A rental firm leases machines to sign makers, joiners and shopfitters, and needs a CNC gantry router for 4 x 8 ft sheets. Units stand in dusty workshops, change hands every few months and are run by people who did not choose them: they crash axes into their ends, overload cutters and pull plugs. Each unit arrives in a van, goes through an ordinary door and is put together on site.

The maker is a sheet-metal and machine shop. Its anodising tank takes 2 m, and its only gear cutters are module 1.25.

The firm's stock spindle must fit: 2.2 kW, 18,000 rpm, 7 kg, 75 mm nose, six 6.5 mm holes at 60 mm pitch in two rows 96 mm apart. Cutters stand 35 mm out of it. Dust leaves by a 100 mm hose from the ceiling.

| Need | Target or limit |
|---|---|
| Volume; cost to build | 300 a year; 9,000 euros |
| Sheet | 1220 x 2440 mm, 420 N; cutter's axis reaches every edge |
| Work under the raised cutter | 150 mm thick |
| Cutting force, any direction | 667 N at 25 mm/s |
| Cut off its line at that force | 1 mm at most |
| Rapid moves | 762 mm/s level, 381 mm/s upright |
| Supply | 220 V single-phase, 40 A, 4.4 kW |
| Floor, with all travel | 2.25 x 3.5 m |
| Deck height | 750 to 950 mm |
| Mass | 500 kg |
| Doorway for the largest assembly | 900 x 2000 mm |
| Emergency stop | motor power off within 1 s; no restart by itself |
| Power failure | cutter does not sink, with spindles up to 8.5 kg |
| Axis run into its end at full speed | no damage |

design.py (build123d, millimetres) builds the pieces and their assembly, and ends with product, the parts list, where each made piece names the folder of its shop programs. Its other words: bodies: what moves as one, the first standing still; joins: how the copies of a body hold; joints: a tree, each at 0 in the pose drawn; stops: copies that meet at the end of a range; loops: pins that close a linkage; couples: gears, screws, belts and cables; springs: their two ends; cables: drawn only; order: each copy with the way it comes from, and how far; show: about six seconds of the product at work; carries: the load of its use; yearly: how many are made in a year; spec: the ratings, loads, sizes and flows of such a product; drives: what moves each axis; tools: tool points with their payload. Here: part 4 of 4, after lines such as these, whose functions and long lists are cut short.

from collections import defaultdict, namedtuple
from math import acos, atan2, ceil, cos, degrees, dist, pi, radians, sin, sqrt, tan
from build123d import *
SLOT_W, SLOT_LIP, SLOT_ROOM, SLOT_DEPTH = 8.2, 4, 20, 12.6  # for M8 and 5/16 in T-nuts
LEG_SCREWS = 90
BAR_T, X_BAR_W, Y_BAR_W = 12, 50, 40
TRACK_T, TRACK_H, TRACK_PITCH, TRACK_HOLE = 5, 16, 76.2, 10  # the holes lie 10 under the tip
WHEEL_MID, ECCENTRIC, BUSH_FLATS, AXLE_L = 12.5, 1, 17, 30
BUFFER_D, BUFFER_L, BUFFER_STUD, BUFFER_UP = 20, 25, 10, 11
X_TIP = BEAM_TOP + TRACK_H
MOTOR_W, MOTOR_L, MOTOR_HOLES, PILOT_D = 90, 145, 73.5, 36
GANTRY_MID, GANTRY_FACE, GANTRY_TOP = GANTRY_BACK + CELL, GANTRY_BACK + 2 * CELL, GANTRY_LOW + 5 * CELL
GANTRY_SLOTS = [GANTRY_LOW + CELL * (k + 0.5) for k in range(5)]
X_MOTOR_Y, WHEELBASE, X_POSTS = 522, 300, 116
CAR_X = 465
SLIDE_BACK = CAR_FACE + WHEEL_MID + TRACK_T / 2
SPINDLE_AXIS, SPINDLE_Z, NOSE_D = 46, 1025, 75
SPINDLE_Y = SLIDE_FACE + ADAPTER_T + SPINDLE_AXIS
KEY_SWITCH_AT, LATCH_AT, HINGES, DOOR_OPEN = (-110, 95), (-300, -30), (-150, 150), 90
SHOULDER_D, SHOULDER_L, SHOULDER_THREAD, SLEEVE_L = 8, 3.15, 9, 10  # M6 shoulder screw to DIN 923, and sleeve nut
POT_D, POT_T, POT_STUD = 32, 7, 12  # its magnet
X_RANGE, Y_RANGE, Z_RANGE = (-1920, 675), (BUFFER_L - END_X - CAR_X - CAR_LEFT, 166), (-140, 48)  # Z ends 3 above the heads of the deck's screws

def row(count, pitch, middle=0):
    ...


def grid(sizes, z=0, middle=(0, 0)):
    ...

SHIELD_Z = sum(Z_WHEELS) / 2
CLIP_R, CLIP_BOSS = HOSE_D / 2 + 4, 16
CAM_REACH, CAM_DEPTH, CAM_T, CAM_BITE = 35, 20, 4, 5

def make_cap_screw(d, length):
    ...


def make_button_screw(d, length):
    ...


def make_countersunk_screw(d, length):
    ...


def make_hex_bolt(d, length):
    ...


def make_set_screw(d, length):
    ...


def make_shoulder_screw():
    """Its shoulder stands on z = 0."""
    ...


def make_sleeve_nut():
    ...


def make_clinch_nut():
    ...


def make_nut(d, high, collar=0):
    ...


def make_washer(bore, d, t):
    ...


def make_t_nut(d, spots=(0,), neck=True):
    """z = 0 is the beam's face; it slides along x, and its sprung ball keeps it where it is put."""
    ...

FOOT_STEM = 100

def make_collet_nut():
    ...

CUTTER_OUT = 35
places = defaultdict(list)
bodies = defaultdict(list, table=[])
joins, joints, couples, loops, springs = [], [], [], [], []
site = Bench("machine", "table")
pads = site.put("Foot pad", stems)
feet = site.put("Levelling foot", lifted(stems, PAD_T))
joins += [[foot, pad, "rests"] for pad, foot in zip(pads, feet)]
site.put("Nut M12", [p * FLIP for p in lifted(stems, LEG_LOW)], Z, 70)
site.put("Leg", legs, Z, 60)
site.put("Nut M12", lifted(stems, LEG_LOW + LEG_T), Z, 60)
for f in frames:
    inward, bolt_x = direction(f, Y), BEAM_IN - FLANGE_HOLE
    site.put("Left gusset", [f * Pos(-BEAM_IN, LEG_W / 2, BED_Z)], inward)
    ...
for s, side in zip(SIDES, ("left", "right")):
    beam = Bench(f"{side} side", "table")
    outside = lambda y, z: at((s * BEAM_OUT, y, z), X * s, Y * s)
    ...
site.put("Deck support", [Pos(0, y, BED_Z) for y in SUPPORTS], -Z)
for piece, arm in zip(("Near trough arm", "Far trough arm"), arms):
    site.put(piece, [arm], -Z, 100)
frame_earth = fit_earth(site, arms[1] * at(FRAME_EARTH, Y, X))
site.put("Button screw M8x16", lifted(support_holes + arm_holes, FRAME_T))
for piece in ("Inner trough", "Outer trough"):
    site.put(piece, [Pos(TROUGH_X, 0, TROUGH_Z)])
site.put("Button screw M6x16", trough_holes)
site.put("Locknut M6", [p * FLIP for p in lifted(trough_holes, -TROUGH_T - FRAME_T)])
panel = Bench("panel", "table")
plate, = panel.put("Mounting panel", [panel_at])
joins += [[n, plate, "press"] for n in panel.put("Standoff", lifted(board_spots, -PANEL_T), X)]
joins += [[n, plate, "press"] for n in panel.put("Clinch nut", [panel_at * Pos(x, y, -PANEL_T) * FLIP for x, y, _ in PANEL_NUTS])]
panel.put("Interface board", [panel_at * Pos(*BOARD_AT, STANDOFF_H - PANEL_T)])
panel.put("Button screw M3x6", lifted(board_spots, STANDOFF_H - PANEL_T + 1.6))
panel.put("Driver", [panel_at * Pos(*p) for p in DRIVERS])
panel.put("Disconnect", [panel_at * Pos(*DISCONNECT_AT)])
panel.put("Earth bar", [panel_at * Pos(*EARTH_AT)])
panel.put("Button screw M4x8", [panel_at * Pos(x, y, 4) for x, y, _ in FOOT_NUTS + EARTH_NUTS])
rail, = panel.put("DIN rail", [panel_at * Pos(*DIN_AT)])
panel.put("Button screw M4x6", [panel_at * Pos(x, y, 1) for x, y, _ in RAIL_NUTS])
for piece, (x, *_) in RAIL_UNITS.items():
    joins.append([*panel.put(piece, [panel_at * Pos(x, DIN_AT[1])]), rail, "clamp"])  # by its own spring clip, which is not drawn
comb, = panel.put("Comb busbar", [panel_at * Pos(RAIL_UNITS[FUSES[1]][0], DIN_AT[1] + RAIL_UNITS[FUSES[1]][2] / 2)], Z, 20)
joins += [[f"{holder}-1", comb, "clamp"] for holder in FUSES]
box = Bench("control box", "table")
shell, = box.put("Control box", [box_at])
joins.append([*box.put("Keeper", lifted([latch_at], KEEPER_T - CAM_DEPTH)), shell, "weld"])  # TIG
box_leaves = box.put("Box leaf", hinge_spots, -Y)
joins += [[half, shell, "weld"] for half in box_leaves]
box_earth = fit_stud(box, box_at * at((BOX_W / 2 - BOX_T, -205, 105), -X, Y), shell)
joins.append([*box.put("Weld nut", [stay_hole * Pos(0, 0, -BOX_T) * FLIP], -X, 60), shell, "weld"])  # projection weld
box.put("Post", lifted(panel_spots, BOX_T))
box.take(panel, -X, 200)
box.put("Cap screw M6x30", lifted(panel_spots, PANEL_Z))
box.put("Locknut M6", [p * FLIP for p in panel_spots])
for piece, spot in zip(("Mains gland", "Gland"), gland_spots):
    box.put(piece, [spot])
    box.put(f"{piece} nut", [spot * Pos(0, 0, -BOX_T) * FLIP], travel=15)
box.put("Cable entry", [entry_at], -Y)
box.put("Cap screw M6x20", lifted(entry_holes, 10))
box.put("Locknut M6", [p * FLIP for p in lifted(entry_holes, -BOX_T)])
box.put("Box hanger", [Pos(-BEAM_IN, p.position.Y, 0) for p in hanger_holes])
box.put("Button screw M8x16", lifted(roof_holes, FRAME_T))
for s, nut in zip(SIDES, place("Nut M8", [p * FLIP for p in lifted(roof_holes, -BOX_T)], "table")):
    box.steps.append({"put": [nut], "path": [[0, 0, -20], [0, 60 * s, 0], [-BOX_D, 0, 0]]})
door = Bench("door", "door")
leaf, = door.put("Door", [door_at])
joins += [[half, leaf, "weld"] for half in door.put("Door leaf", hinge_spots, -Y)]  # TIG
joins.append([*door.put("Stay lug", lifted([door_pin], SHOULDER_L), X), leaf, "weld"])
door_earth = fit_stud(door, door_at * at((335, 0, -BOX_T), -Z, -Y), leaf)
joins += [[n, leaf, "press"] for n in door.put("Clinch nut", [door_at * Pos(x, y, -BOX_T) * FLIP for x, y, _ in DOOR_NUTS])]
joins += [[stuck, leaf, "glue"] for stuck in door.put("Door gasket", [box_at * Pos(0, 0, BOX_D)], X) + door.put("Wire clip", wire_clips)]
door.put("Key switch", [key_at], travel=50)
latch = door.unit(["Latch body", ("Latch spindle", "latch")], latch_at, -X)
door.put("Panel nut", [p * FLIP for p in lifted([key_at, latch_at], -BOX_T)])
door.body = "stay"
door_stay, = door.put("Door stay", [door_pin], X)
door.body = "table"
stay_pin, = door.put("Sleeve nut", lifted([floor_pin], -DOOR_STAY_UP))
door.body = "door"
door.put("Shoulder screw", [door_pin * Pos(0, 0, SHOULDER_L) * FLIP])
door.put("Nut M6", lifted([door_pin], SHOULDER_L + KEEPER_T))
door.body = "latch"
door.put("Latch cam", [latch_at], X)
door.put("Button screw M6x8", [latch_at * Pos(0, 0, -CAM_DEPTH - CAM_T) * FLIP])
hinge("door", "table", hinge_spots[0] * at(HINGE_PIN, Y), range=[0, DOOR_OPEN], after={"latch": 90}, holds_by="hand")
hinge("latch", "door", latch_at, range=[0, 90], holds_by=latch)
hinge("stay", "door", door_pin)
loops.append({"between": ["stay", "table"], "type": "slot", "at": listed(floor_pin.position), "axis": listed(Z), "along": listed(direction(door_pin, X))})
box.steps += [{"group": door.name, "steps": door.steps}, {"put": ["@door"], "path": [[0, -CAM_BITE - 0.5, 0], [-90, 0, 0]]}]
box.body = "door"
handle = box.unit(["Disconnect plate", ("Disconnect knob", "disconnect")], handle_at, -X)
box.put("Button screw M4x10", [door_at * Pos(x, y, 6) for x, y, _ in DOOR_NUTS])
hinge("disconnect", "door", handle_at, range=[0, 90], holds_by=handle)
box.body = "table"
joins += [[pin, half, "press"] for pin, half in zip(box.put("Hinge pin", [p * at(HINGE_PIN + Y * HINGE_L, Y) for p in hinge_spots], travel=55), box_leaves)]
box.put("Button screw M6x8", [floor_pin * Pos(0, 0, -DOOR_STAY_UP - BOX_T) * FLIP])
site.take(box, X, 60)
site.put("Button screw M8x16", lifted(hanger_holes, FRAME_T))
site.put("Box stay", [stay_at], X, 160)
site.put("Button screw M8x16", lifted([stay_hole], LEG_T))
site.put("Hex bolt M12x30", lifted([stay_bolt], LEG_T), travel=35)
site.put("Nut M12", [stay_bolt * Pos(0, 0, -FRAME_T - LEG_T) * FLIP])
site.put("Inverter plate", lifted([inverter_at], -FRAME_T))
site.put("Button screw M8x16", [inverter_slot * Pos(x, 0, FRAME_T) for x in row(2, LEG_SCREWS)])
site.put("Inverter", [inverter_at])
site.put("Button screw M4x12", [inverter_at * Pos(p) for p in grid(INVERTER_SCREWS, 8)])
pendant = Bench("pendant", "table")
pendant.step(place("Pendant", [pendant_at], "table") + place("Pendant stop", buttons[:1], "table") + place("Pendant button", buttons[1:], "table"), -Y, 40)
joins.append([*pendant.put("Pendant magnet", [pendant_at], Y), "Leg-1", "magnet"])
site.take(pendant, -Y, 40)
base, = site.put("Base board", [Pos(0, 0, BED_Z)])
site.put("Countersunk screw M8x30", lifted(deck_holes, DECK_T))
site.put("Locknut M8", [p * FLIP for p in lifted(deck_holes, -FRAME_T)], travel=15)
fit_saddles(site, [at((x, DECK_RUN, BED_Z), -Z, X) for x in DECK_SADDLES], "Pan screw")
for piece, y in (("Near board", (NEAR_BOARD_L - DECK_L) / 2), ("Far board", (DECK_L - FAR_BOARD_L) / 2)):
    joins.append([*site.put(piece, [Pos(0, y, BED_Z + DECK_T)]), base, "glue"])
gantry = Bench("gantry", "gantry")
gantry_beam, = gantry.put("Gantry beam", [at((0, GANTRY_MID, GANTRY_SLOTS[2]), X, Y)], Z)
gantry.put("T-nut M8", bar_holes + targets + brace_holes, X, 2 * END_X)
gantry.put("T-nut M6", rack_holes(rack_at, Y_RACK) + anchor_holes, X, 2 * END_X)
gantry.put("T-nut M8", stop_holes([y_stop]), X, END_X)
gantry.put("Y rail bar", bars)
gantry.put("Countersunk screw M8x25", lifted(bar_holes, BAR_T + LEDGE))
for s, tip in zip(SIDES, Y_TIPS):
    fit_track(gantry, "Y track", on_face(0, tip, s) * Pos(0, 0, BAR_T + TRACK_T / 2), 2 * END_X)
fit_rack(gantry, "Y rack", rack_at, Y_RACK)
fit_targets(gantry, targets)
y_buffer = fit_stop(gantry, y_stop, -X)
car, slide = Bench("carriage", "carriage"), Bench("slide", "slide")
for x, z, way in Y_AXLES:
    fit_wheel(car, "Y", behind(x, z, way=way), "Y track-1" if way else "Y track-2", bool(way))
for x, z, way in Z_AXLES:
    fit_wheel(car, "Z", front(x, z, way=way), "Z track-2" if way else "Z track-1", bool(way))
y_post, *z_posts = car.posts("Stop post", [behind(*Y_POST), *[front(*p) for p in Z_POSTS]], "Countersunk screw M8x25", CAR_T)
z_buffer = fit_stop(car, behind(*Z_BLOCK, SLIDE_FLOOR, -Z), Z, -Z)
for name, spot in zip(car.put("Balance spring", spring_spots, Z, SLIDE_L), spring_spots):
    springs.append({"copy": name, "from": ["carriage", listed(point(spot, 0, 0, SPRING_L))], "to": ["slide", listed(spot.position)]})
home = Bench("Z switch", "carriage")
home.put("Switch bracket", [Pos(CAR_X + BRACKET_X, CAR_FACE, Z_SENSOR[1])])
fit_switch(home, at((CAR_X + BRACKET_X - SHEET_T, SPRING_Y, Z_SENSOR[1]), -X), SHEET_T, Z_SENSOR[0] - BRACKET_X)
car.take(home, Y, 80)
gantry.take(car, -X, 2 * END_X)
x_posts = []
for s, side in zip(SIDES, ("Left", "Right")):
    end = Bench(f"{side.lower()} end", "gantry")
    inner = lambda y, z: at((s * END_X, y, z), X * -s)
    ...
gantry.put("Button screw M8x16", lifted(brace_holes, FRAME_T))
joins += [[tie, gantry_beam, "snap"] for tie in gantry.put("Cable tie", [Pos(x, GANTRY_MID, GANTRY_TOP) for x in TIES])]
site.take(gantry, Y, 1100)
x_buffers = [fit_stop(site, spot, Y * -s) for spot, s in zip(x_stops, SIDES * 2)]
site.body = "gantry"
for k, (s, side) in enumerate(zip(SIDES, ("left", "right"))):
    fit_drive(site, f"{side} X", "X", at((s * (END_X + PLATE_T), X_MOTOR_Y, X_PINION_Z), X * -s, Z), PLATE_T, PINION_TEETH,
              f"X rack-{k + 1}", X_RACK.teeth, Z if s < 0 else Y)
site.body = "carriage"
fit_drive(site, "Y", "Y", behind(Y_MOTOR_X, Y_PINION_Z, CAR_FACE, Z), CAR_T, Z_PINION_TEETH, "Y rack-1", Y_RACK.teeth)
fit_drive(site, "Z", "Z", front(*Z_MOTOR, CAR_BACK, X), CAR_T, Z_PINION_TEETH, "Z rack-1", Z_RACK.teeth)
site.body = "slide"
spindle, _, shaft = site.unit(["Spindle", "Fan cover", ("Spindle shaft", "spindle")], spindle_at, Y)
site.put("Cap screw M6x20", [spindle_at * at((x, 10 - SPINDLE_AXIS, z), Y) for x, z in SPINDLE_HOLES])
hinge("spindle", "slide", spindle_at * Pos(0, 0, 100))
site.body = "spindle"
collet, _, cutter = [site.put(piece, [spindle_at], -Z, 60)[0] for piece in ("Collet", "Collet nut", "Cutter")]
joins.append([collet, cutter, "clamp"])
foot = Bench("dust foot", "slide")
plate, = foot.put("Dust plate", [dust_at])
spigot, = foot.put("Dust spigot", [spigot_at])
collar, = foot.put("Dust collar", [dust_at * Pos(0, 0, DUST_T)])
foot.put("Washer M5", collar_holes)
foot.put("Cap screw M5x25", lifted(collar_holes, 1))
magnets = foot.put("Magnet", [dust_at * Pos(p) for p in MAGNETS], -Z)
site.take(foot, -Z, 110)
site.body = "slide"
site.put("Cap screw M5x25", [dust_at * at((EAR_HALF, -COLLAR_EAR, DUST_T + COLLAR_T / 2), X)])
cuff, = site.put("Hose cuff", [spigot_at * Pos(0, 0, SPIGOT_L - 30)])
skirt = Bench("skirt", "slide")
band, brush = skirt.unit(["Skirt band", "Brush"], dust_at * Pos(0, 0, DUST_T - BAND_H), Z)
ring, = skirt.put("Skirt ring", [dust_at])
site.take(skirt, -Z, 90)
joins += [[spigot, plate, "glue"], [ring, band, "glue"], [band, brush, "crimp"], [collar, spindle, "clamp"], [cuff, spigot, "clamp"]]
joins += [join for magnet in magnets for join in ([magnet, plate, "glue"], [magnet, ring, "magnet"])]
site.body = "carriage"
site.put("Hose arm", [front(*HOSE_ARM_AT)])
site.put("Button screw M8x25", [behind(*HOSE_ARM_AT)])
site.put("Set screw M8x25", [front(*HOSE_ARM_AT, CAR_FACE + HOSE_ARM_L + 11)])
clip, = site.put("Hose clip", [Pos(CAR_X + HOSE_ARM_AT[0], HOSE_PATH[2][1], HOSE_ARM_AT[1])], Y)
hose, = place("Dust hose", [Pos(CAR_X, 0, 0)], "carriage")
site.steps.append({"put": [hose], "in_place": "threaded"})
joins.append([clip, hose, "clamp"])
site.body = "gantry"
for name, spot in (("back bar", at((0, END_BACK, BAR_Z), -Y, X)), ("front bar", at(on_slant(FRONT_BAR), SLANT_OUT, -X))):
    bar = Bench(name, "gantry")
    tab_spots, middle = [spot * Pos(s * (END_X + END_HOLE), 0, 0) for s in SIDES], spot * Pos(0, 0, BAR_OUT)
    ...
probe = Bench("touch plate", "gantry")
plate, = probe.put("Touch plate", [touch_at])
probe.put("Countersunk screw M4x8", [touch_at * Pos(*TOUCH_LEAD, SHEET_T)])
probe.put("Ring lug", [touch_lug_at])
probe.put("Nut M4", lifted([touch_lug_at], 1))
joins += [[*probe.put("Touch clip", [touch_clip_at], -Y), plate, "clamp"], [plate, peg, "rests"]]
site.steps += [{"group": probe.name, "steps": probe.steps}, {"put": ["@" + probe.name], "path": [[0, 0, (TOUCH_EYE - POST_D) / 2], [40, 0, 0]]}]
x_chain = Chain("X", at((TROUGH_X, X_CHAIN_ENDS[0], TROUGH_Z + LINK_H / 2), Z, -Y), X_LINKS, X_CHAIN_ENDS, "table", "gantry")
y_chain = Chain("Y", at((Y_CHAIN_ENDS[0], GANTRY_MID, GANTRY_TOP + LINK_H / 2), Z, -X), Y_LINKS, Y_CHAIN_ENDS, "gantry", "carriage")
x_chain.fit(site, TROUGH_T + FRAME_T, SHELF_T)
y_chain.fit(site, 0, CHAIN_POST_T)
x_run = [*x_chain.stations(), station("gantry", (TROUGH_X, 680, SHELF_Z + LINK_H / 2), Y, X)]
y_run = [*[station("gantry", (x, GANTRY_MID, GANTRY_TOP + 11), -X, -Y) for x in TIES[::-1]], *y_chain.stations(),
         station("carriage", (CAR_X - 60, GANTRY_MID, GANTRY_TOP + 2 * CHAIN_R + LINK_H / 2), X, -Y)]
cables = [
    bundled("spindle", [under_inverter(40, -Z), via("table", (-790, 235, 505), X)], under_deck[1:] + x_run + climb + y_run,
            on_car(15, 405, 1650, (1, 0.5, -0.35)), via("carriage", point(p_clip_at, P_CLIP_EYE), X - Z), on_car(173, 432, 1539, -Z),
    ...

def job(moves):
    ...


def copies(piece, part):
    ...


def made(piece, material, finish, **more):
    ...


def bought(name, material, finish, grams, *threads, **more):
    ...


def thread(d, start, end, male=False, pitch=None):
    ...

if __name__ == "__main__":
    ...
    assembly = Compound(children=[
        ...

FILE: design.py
        *copies("Button screw M4x10", make_button_screw(4, 10)),  # Button screw M4x10
        *copies("Button screw M4x12", make_button_screw(4, 12)),  # Button screw M4x12
        *copies("Button screw M4x6", make_button_screw(4, 6)),  # Button screw M4x6
        *copies("Button screw M4x8", make_button_screw(4, 8)),  # Button screw M4x8
        *copies("Button screw M6x10", make_button_screw(6, 10)),  # Button screw M6x10
        *copies("Button screw M6x12", make_button_screw(6, 12)),  # Button screw M6x12
        *copies("Button screw M6x16", make_button_screw(6, 16)),  # Button screw M6x16
        *copies("Button screw M6x20", make_button_screw(6, 20)),  # Button screw M6x20
        *copies("Button screw M6x8", make_button_screw(6, 8)),  # Button screw M6x8
        *copies("Button screw M8x16", make_button_screw(8, 16)),  # Button screw M8x16
        *copies("Button screw M8x20", make_button_screw(8, 20)),  # Button screw M8x20
        *copies("Button screw M8x25", make_button_screw(8, 25)),  # Button screw M8x25
        *copies("Cap screw M5x25", make_cap_screw(5, 25)),  # Cap screw M5x25
        *copies("Cap screw M6x16", make_cap_screw(6, 16)),  # Cap screw M6x16
        *copies("Cap screw M6x20", make_cap_screw(6, 20)),  # Cap screw M6x20
        *copies("Cap screw M6x30", make_cap_screw(6, 30)),  # Cap screw M6x30
        *copies("Cap screw M6x35", make_cap_screw(6, 35)),  # Cap screw M6x35
        *copies("Cap screw M8x20", make_cap_screw(8, 20)),  # Cap screw M8x20
        *copies("Clinch nut", make_clinch_nut()),  # Clinch nut
        *copies("Collet nut", make_collet_nut()),  # Collet nut
        *copies("Countersunk screw M4x8", make_countersunk_screw(4, 8)),  # Countersunk screw M4x8
        *copies("Countersunk screw M5x20", make_countersunk_screw(5, 20)),  # Countersunk screw M5x20
        *copies("Countersunk screw M6x20", make_countersunk_screw(6, 20)),  # Countersunk screw M6x20
        *copies("Countersunk screw M8x20", make_countersunk_screw(8, 20)),  # Countersunk screw M8x20
        *copies("Countersunk screw M8x25", make_countersunk_screw(8, 25)),  # Countersunk screw M8x25
        *copies("Countersunk screw M8x30", make_countersunk_screw(8, 30)),  # Countersunk screw M8x30
        *copies("Double T-nut", make_t_nut(8, row(2, LEG_SCREWS))),  # Double T-nut
        *copies("Flat T-nut", make_t_nut(6, neck=False)),  # Flat T-nut
        *copies("Gland nut", make_nut(20, 5)),  # Gland nut
        *copies("Hex bolt M12x25", make_hex_bolt(12, 25)),  # Hex bolt M12x25
        *copies("Hex bolt M12x30", make_hex_bolt(12, 30)),  # Hex bolt M12x30
        *copies("Hex bolt M8x10", make_hex_bolt(8, 10)),  # Hex bolt M8x10
        *copies("Hex bolt M8x20", make_hex_bolt(8, 20)),  # Hex bolt M8x20
        *copies("Locknut M6", make_nut(6, 5.2, 1.8)),  # Locknut M6
        *copies("Locknut M8", make_nut(8, 6.8, 2.4)),  # Locknut M8
        *copies("Mains gland nut", make_nut(25, 6)),  # Mains gland nut
        *copies("Nut M12", make_nut(12, 10.8)),  # Nut M12
        *copies("Nut M4", make_nut(4, 3.2)),  # Nut M4
        *copies("Nut M6", make_nut(6, 5.2)),  # Nut M6
        *copies("Nut M8", make_nut(8, 6.8)),  # Nut M8
        *copies("Panel nut", make_nut(22, 5)),  # Panel nut
        *copies("Set screw M5x6", make_set_screw(5, 6)),  # Set screw M5x6
        *copies("Set screw M8x25", make_set_screw(8, 25)),  # Set screw M8x25
        *copies("Shoulder screw", make_shoulder_screw()),  # Shoulder screw
        *copies("Sleeve nut", make_sleeve_nut()),  # Sleeve nut
        *copies("Switch nut", make_nut(12, 6)),  # Switch nut
        *copies("T-nut M6", make_t_nut(6)),  # T-nut M6
        *copies("T-nut M8", make_t_nut(8)),  # T-nut M8
        *copies("Washer M12", make_washer(13, 24, 2.5)),  # Washer M12
        *copies("Washer M5", make_washer(5.3, 10, 1)),  # Washer M5
        *copies("Washer M6", make_washer(6.4, 12, 1.6)),  # Washer M6
        *copies("Washer M8", make_washer(8.4, 16, 1.6)),  # Washer M8
        *copies("Weld nut", make_nut(8, 6.5)),  # Weld nut
    ])

STEEL, ALLOY, SHEET_ALLOY, PROFILE = "mild steel S235", "aluminium 6061-T6", "aluminium 5052-H32", "aluminium 6063-T6"
BLUE, YELLOW, BLACK = "#1d2358 paint", "#e6c819 paint", "black plastic"
MOTOR = "closed-loop stepper motor 2 N m with 7.2:1 gearhead, 90 mm frame, 3 A, 4000 rpm"
SPINDLE = "air-cooled spindle motor 220 V 2200 W 18000 rpm, ER20, with thermistor"
WHEEL = "V guide wheel size 2, sealed double-row ball bearing"
LARGE_WHEEL = "V guide wheel size 3, sealed double-row ball bearing"
CHAIN = "energy chain 50 x 21, pitch 66"
SKIRT = "brush strip skirt, 74 high"
STOP = "emergency stop button in its box, 2 NC, 24 V 3 A"
PENDANT = "pendant with M6 insert in its back, emergency stop 2 NC, reset and start buttons 1 NO, 24 V 3 A"
HANDLE = "door-coupling rotary handle with detent, red on yellow"
LATCH = "sealed quarter-turn latch with wave spring, slotted"

product = {
    "name": "CNC gantry router, 4 x 8 ft",
    "yearly": 300,
    "pieces": {
        **made("Leg", STEEL, BLUE),
        **made("Foot pad", "rubber", "black rubber"),
        **made("Left gusset", STEEL, BLUE),
        **made("Right gusset", STEEL, BLUE),
        **made("Cross member", STEEL, BLUE),
        **made("Lower tie", STEEL, BLUE),
        **made("Deck support", STEEL, BLUE),
        **made("Side beam", PROFILE, "aluminium"),
        **made("X rail bar", ALLOY, "aluminium"),
        **made("X rack", "steel C45", "steel"),
        **made("Y rack", "steel C45", "steel"),
        **made("Z rack", "steel C45", "steel"),
        **made("Stop block", ALLOY, "aluminium"),
        **made("Base board", "plywood", "plywood"),
        **made("Near board", "plywood", "plywood"),
        **made("Far board", "plywood", "plywood"),
        **made("Inner trough", STEEL, BLUE),
        **made("Outer trough", STEEL, BLUE),
        **made("Near trough arm", STEEL, BLUE),
        **made("Far trough arm", STEEL, BLUE),
        **made("Gantry beam", PROFILE, "aluminium"),
        **made("Y rail bar", ALLOY, "aluminium"),
        **made("Left end plate", STEEL, BLUE),
        **made("Right end plate", STEEL, BLUE),
        **made("Brace", STEEL, BLUE),
        **made("Wheel guard", STEEL, BLUE),
        **made("Rail sweeper", STEEL, BLUE),
        **made("Safety bar", STEEL, YELLOW),
        **made("Bar tab", STEEL, YELLOW),
        **made("Chain shelf", STEEL, BLUE),
        **made("Touch plate", SHEET_ALLOY, "aluminium"),
        **made("Motor plate", ALLOY, BLUE),
        **made("Pinion", "steel C45", "blackened steel"),
        **made("Z pinion", "steel C45", "blackened steel"),
        **made("Wheel bush", "stainless steel 303", "stainless steel"),
        **made("Large bush", "stainless steel 303", "stainless steel"),
        **made("Eccentric bush", "stainless steel 303", "stainless steel"),
        **made("Post", "free-cutting steel 11SMnPb30", "zinc steel"),
        **made("Spring post", "free-cutting steel 11SMnPb30", "zinc steel"),
        **made("Stop post", "free-cutting steel 11SMnPb30", "zinc steel"),
        **made("Carriage plate", STEEL, BLUE),
        **made("Chain post", STEEL, BLUE),
        **made("Switch bracket", SHEET_ALLOY, "aluminium"),
        **made("Wheel shield", SHEET_ALLOY, "aluminium"),
        **made("Z slide", ALLOY, "aluminium"),
        **made("Spindle plate", ALLOY, "aluminium"),
        **made("Dust collar", ALLOY, "aluminium"),
        **made("Dust plate", "PC", "clear"),
        **made("Dust spigot", "PC", "clear"),
        **made("Skirt ring", "galvanised steel DX51D", "zinc steel"),
        **made("Hose arm", ALLOY, "aluminium"),
        **made("Balance spring", "spring steel", "steel"),
        **made("Control box", "stainless steel 304", "stainless steel"),
        **made("Door", "stainless steel 304", "stainless steel"),
        **made("Keeper", "stainless steel 304", "stainless steel"),
        **made("Door stay", "stainless steel 304", "stainless steel"),
        **made("Stay lug", "stainless steel 304", "stainless steel"),
        **made("Mounting panel", "galvanised steel DX51D", "zinc steel"),
        **made("Interface board", "FR4", "green plastic"),
        **made("Box hanger", STEEL, BLUE),
        **made("Box stay", STEEL, BLUE),
        **made("Inverter plate", STEEL, BLUE),
        "Geared motor": bought(MOTOR, "steel", "black paint", 2895, *[thread(8, p, (*p[:2], -15)) for p in grid((MOTOR_HOLES, MOTOR_HOLES))]),
        "Motor cap": bought(MOTOR, "ABS", "#c9c465 plastic", 50),
        "Motor shaft": bought(MOTOR, "steel", "steel", 55),
        "Key": bought("parallel key DIN 6885 B 4x4x18", "steel", "steel", 2),
        "Spindle": bought(SPINDLE, "aluminium", "aluminium", 5940),
        "Fan cover": bought(SPINDLE, "PA6", BLACK, 200),
        "Spindle shaft": bought(SPINDLE, "steel", "steel", 860, thread(25, (0, 0, 0), (0, 0, 15), True, 1.5)),
        "Collet": bought("spring collet ER20, clamp range 5.5 to 6.5", "steel", "steel", 40),
        "Collet nut": bought("collet nut ER20, M25 x 1.5", "steel", "blackened steel", 65, thread(25, (0, 0, -7), (0, 0, 11), pitch=1.5)),
        "Cutter": bought("carbide router bit, 1/4 in", "steel", "steel", 12),
        "X track": bought("hardened V track 16 x 5, drilled and slotted, 3048 long", "steel", "steel", 1740),
        "Y track": bought("hardened V track 16 x 5, drilled and slotted, 1678 long", "steel", "steel", 960),
        "Z track": bought("hardened V track 16 x 5, drilled, 535 long", "steel", "steel", 305),
        "V wheel": bought(WHEEL, "steel", "steel", 26),
        "Wheel race": bought(WHEEL, "steel", "blackened steel", 14),
        "Large V wheel": bought(LARGE_WHEEL, "steel", "steel", 85),
        "Large race": bought(LARGE_WHEEL, "steel", "blackened steel", 45),
        "Buffer": bought("polyurethane buffer 20 x 25, 90 Shore A, with M6 steel stud", "TPU", "black rubber", 14, thread(6, (0, 0, 0), (0, 0, -BUFFER_STUD), True)),
        "Magnet": {"bought": "MAGNET 10x3"},
        "Levelling foot": bought("levelling foot 70, M12 x 78", "steel", "blackened steel", 380, thread(12, (0, 0, 22), (0, 0, FOOT_STEM), True)),
        "End cap": bought("ribbed push-in end cap for 38 x 76 profile", "PA6", BLACK, 13),
        "Tube plug": bought("ribbed plug for 1 in tube", "LDPE", "#e6c819 plastic", 4),
        "T-nut M8": bought("T-nut M8 with spring ball, slot 8", "steel", "zinc steel", 11, thread(8, (0, 0, -0.5), (0, 0, -10))),
        "T-nut M6": bought("T-nut M6 with spring ball, slot 8", "steel", "zinc steel", 13, thread(6, (0, 0, -0.5), (0, 0, -10))),
        "Flat T-nut": bought("flat T-nut M6 with spring ball, slot 8", "steel", "zinc steel", 11, thread(6, (0, 0, -SLOT_LIP), (0, 0, -10))),
        "Double T-nut": bought("double T-nut M8 with spring ball, slot 8", "steel", "zinc steel", 90, *[thread(8, (x, 0, -0.5), (x, 0, -10)) for x in row(2, LEG_SCREWS)]),
        "Proximity switch": bought("inductive proximity sensor M12, range 4, NPN, 24 V 10 mA", "brass", "chrome", 30, thread(12, (0, 0, 1), (0, 0, 40), True, 1)),
        "Skirt band": bought(SKIRT, "PVC", "#b5a52e plastic", 70),
        "Brush": bought(SKIRT, "PA6", BLACK, 30),  # bristles that bend on the work are drawn as a wall
        "Dust hose": bought("ribbed extraction hose, 100 bore", "TPU", "#cfc9bb plastic", 600, flexible=True),
        "Hose cuff": bought("hose cuff with band clamp, 100 bore", "TPU", "clear", 60),
        "Hose clip": bought("pipe clip 108 with M8 boss", "steel", "zinc steel", 110, thread(8, (0, -CLIP_R - CLIP_BOSS, 0), (0, -CLIP_R - 2, 0))),
        "Chain link": bought(CHAIN, "PA6", BLACK, 40),
        "Chain end": bought(CHAIN, "PA6", BLACK, 40),
        "Cable tie": bought("cable tie on a push-in slot base", "PA6", BLACK, 3),
        "Cable saddle": bought("cable saddle clamp, 51 wide", "PA6", BLACK, 5),
        "P clip": bought("P cable clamp 12", "PA6", BLACK, 2),
        "Wire clip": bought("self-adhesive cable clip", "PA6", "white plastic", 1),
        "Touch clip": bought("crocodile clip, 50 long", "steel", "zinc steel", 8),
        "Grommet": bought("push-in cable bush 24", "PA6", BLACK, 2),
        "Stop box": bought(STOP, "PC", "#e6c819 plastic", 140),
        "Stop button": bought(STOP, "PC", "#c0281e plastic", 25),
        "Pendant": bought(PENDANT, "PC", "#e6c819 plastic", 290, thread(6, (0, 0, 0), (0, 0, POT_STUD + 2))),
        "Pendant stop": bought(PENDANT, "PC", "#c0281e plastic", 25),
        "Pendant button": bought(PENDANT, "PC", BLACK, 12),
        "Pendant magnet": bought("ferrite pot magnet 32 with M6 stud, holds 80 N", "steel", "zinc steel", 30, thread(6, (0, 0, 0), (0, 0, POT_STUD), True)),
        "Driver": bought("closed-loop stepper driver 220 V 400 W", "aluminium", "dark grey paint", 800),
        "Inverter": bought("spindle inverter 220 V 2200 W, 22 A single-phase in, 11 A three-phase out, enclosed", "ABS V0", "#d9d8d0 plastic", 3500),
        "DIN rail": bought("DIN rail 35 x 7.5, 470 long", "steel", "zinc steel", 160),
        "Spindle fuse holder": bought("two-pole fuse holder with 32 A fuses, DIN rail clip", "PA6 V0", "white plastic", 130),
        "Fuse holder": bought("two-pole fuse holder with 12 A fuses, DIN rail clip", "PA6 V0", "white plastic", 130),
        "Logic fuse holder": bought("two-pole fuse holder with 2 A fuses, DIN rail clip", "PA6 V0", "white plastic", 130),
        "Comb busbar": bought("insulated two-pole comb busbar 63 A", "PA6 V0", "grey plastic", 55),
        "Spindle contactor": bought("contactor 40 A with mirror contact, coil 24 V 2.4 W, DIN rail clip", "PA6 V0", "grey plastic", 530),
        "Contactor": bought("contactor 25 A with mirror contact, coil 24 V 2.4 W, DIN rail clip", "PA6 V0", "grey plastic", 480),
        "Safety relay": bought("two-channel safety relay 24 V 3 W, monitored reset, instant and 0.5 s delayed contacts, DIN rail clip", "PA6 V0", "#e6c819 plastic", 235),
        "Terminal block": bought("terminal block L, N, PE, 32 A, DIN rail clip", "PA6 V0", "grey plastic", 150),
        "Spindle terminals": bought("terminal block L, N, PE, 41 A, DIN rail clip", "PA6 V0", "grey plastic", 70),
        "Earth bar": bought("earth terminal bar, 8 ways of 10 mm2", "brass", "brass", 150),
        "Logic supply": bought("power supply 220 V to 24 V 60 W, DIN rail clip", "PC V0", "grey plastic", 330),
        "Disconnect": bought("two-pole disconnect switch 220 V 63 A with PE terminal", "PA6 V0", BLACK, 220),
        "Disconnect plate": bought(HANDLE, "PC", "#e6c819 plastic", 50),
        "Disconnect knob": bought(HANDLE, "PC", "#c0281e plastic", 35),
        "Key switch": bought("key switch 22 mm, 2 NO, 24 V 1 A", "zinc", "chrome", 50, thread(22, (0, 0, 0), (0, 0, -14), True, 1.5)),
        "Latch body": bought(LATCH, "zinc", "black paint", 42, thread(22, (0, 0, 0), (0, 0, -19), True, 1.5)),
        "Latch spindle": bought(LATCH, "zinc", "black paint", 22, thread(6, (0, 0, 0.2 - CAM_DEPTH - CAM_T), (0, 0, -12))),
        "Latch cam": bought("cam 35 for a quarter-turn latch", "steel", "zinc steel", 21),
        "Panel nut": bought("panel nut M22 x 1.5", "steel", "zinc steel", 10, thread(22, (0, 0, 0), (0, 0, 5), pitch=1.5)),
        "Box leaf": bought("weld-on hinge, frame half", "stainless steel 304", "stainless steel", 70),
        "Door leaf": bought("weld-on hinge, door half", "stainless steel 304", "stainless steel", 14),
        "Hinge pin": bought("grooved pin 4 x 50", "stainless steel 304", "stainless steel", 5),
        "Door gasket": bought("self-adhesive foam strip 10 x 5", "foam", "black rubber", 15),
        "Gland": bought("cable gland M20", "PA6", BLACK, 12, thread(20, (0, 0, 0), (0, 0, -10), True, 1.5)),
        "Gland nut": bought("gland nut M20 x 1.5", "PA6", BLACK, 2, thread(20, (0, 0, 0), (0, 0, 5), pitch=1.5)),
        "Mains gland": bought("cable gland M25", "PA6", BLACK, 20, thread(25, (0, 0, 0), (0, 0, -10), True, 1.5)),
        "Mains gland nut": bought("gland nut M25 x 1.5", "PA6", BLACK, 3, thread(25, (0, 0, 0), (0, 0, 6), pitch=1.5)),
        "Cable entry": bought("split cable entry frame with grommets", "PA6", BLACK, 50),
        "Standoff": {"bought": "STANDOFF M3x10"},
        "Clinch nut": {"bought": "CLINCH M4"},
        "Pan screw": {"bought": "TAPPING 3.5x13"},
        "Axle washer": bought("heavy washer DIN 7349, 6.4", "steel", "zinc steel", 5),
        "Axle screw": bought("flanged button screw to ISO 7380-2, M8 x 30", "steel", "blackened steel", 16, thread(8, (0, 0, 0), (0, 0, -AXLE_L), True)),
        "Earth lock washer": bought("serrated lock washer DIN 6798 A, 4.3", "steel", "zinc steel", 0.2),
        **{lug: bought("ring cable lug DIN 46234, 4-6", "copper", "zinc steel", 2) for lug in ("Earth lug", "Ring lug")},
        "Earth stud": bought("wide-flanged weld stud M4, 8 long", "stainless steel 304", "stainless steel", 1, thread(4, (0, 0, 1), (0, 0, 8), True)),
        "Weld nut": bought("weld nut DIN 929, M8", "stainless steel 304", "stainless steel", 5, thread(8, (0, 0, 0), (0, 0, 6.5))),
        "Sleeve nut": bought("flat-head sleeve nut M6, 8 x 10", "brass", "brass", 5, thread(6, (0, 0, 0), (0, 0, SLEEVE_L - 1))),
        "Shoulder screw": bought("shoulder screw DIN 923, M6", "steel", "zinc steel", 6, thread(6, (0, 0, 0), (0, 0, -SHOULDER_THREAD), True)),
        "Earth screw": {"bought": "ISO7380 M4x6"},
        "Switch nut": {"bought": "ISO4035 M12x1"},
        **{f"Locknut M{d}": {"bought": f"ISO7040 M{d}"} for d in (6, 8)},
        **{f"Nut M{d}": {"bought": f"ISO4032 M{d}"} for d in (4, 6, 8, 12)},
        **{f"Washer M{d}": {"bought": f"ISO7089 M{d}"} for d in (5, 6, 8, 12)},
        **{piece: {"bought": f"{standard} {piece.split()[-1]}", "finish": finish} for piece in places
           for kind, standard, finish in (("Cap screw", "ISO4762", "zinc steel"), ("Button screw", "ISO7380", "zinc steel"), ("Hex bolt", "ISO4017", "zinc steel"),
                                          ("Countersunk screw", "ISO10642", "blackened steel"), ("Set screw", "ISO4026", "blackened steel")) if piece.startswith(kind)},
    },
    "bodies": bodies,
    "joins": joins,
    "joints": [
        {"name": "X", "type": "slide", "on": "table", "moves": "gantry", "at": [0, X_MOTOR_Y, X_TIP], "axis": [0, 1, 0], "range": X_RANGE},
        {"name": "Y", "type": "slide", "on": "gantry", "moves": "carriage", "at": [CAR_X, GANTRY_FACE + BAR_T + TRACK_T / 2, GANTRY_SLOTS[2]], "axis": [1, 0, 0], "range": Y_RANGE},
        # Z homes at the top. Its lowest 12 mm serve shorter cutters, so the controller's lower limit is set from the touch plate
        {"name": "Z", "type": "slide", "on": "carriage", "moves": "slide", "at": [CAR_X, SLIDE_BACK - TRACK_T / 2, SHIELD_Z], "axis": [0, 0, 1], "range": Z_RANGE},
        *joints,
    ],
    "stops": [{"joint": axis, "at": end, "between": [moving, fixed]} for axis, ends, movers, blocks in (
        ("X", X_RANGE * 2, x_posts, x_buffers), ("Y", Y_RANGE, ["Carriage plate-1", y_post], [end_buffer, y_buffer]), ("Z", Z_RANGE, ["Z rack-1", z_buffer], z_posts))
        for end, moving, fixed in zip(ends, movers, blocks)] + [{"joint": "door", "at": DOOR_OPEN, "between": [door_stay, stay_pin]}],
    "couples": couples,
    "loops": loops,
    "springs": springs,
    # 2 N m x 7.2 x 0.9 = 13 N m at a pinion: 690 N with 30 teeth, 830 N with 25
    # Rated is the machine's cutting force at 25 mm/s; a stepper's torque falls with speed, and the speeds are rapids without a cut
    # Peak is the force at stall. Two motors share X, and its peak is their sum; only the right one is named
    "drives": [
        {"joint": "X", "by": ["Geared motor-2", "Motor shaft-2"], "rated": 667, "peak": 1380, "speed": 762, "brake": False},
        {"joint": "Y", "by": ["Geared motor-3", "Motor shaft-3"], "rated": 667, "peak": 830, "speed": 762, "brake": False},
        {"joint": "Z", "by": ["Geared motor-4", "Motor shaft-4"], "rated": 667, "peak": 830, "speed": 381, "brake": False},
        {"joint": "spindle", "by": ["Spindle-1", "Spindle shaft-1"], "rated": 1.17, "peak": 1.7, "speed": 108000, "brake": False},
    ],
    "tools": [{"on": "Cutter-1", "at": [CAR_X, SPINDLE_Y, SPINDLE_Z - CUTTER_OUT], "payload_kg": 1.5}],  # Z takes spindles to 8.5 kg; the one drawn is 7 of them
    # Rails
    #   220 V single-phase, 40 A: 6 mm2 cord > gland > 63 A disconnect > comb busbar > three fused branches, 34 A with all at full load
    #     spindle: 32 A fuses > 40 A spindle contactor > spindle terminals > inverter; 22 A, and 29 A at the spindle's peak; 4 mm2
    #     drives: 12 A fuses > 25 A contactor > terminal block > four drivers; 2.8 A each at their peak; 1.5 mm2
    #     logic: 2 A fuses > logic supply; 0.5 A; 0.75 mm2
    #   24 V, 2.5 A: logic supply > interface board, 1 A fuse > safety relay, both contactors' coils, run relay, proximity switches; 0.55 A
    #   5 V, 0.5 A: regulator on the interface board > controller card, step and direction lines, eight inputs, eight outputs
    # Loads
    #   left and right X motor with rotor sensors: drivers 1 and 2, 8 mm cables through the X chain; the left one crosses inside the beam
    #   Y and Z motor with rotor sensors: drivers 3 and 4, 8 mm cables through both chains. No axis has a brake; springs carry Z
    #   each motor's cable and the spindle's has an earth core; box, door, frame, gantry and carriage have earth wires of their own
    #   spindle (7.8 A), its thermistor and shaft fan: inverter, orange 12 mm cable through both chains
    #   inverter's control, 6 mm cable: the run relay's dry contact, 0 to 10 V for speed, and back to input 5 its contact "at speed, no fault"
    #   run relay: pulls in with output 1 and the pendant's start button, holds itself, and drops with output 1, the key or a stop
    #   key switch: opens the spindle contactor's coil and the run relay's, so that the inverter is dead for a cutter change
    #   touch plate and its clip: input 1; X, Y and Z proximity switches: inputs 2 to 4, 4 mm cables; inputs 6 to 8 and outputs 2 to 8 are spare
    #   stop buttons on gantry (5 mm cable) and pendant (7 mm): in series in both channels of the safety relay, which finds shorts between them
    #     at once it drops the run relay and tells the controller, so that inverter and motors brake; 0.5 s later it drops both contactors
    #     it closes again only by the pendant's reset button, and only if both contactors' mirror contacts show them open
    "cables": cables,
    "order": site.steps,
    "show": job([(-500, -130, 0, 1), (-500, -130, -127, 0.5), (-1380, -130, -127, 1.2), (-1380, -830, -127, 1), (-500, -830, -127, 1.2),
                 (-500, -130, -127, 1), (-500, -130, 30, 0.5)]),
    "carries": [{"on": ["Near board-1", "Far board-1"], "newtons": 420}],
    "spec": {"grams": 390000, "size": [2007, 3048, None], "volts": 220, "watts": 4400,
             "loads": [{"on": "Collet nut-1", "newtons": 667, "way": way} for way in ([1, 0, 0], [0, 1, 0])]},
}
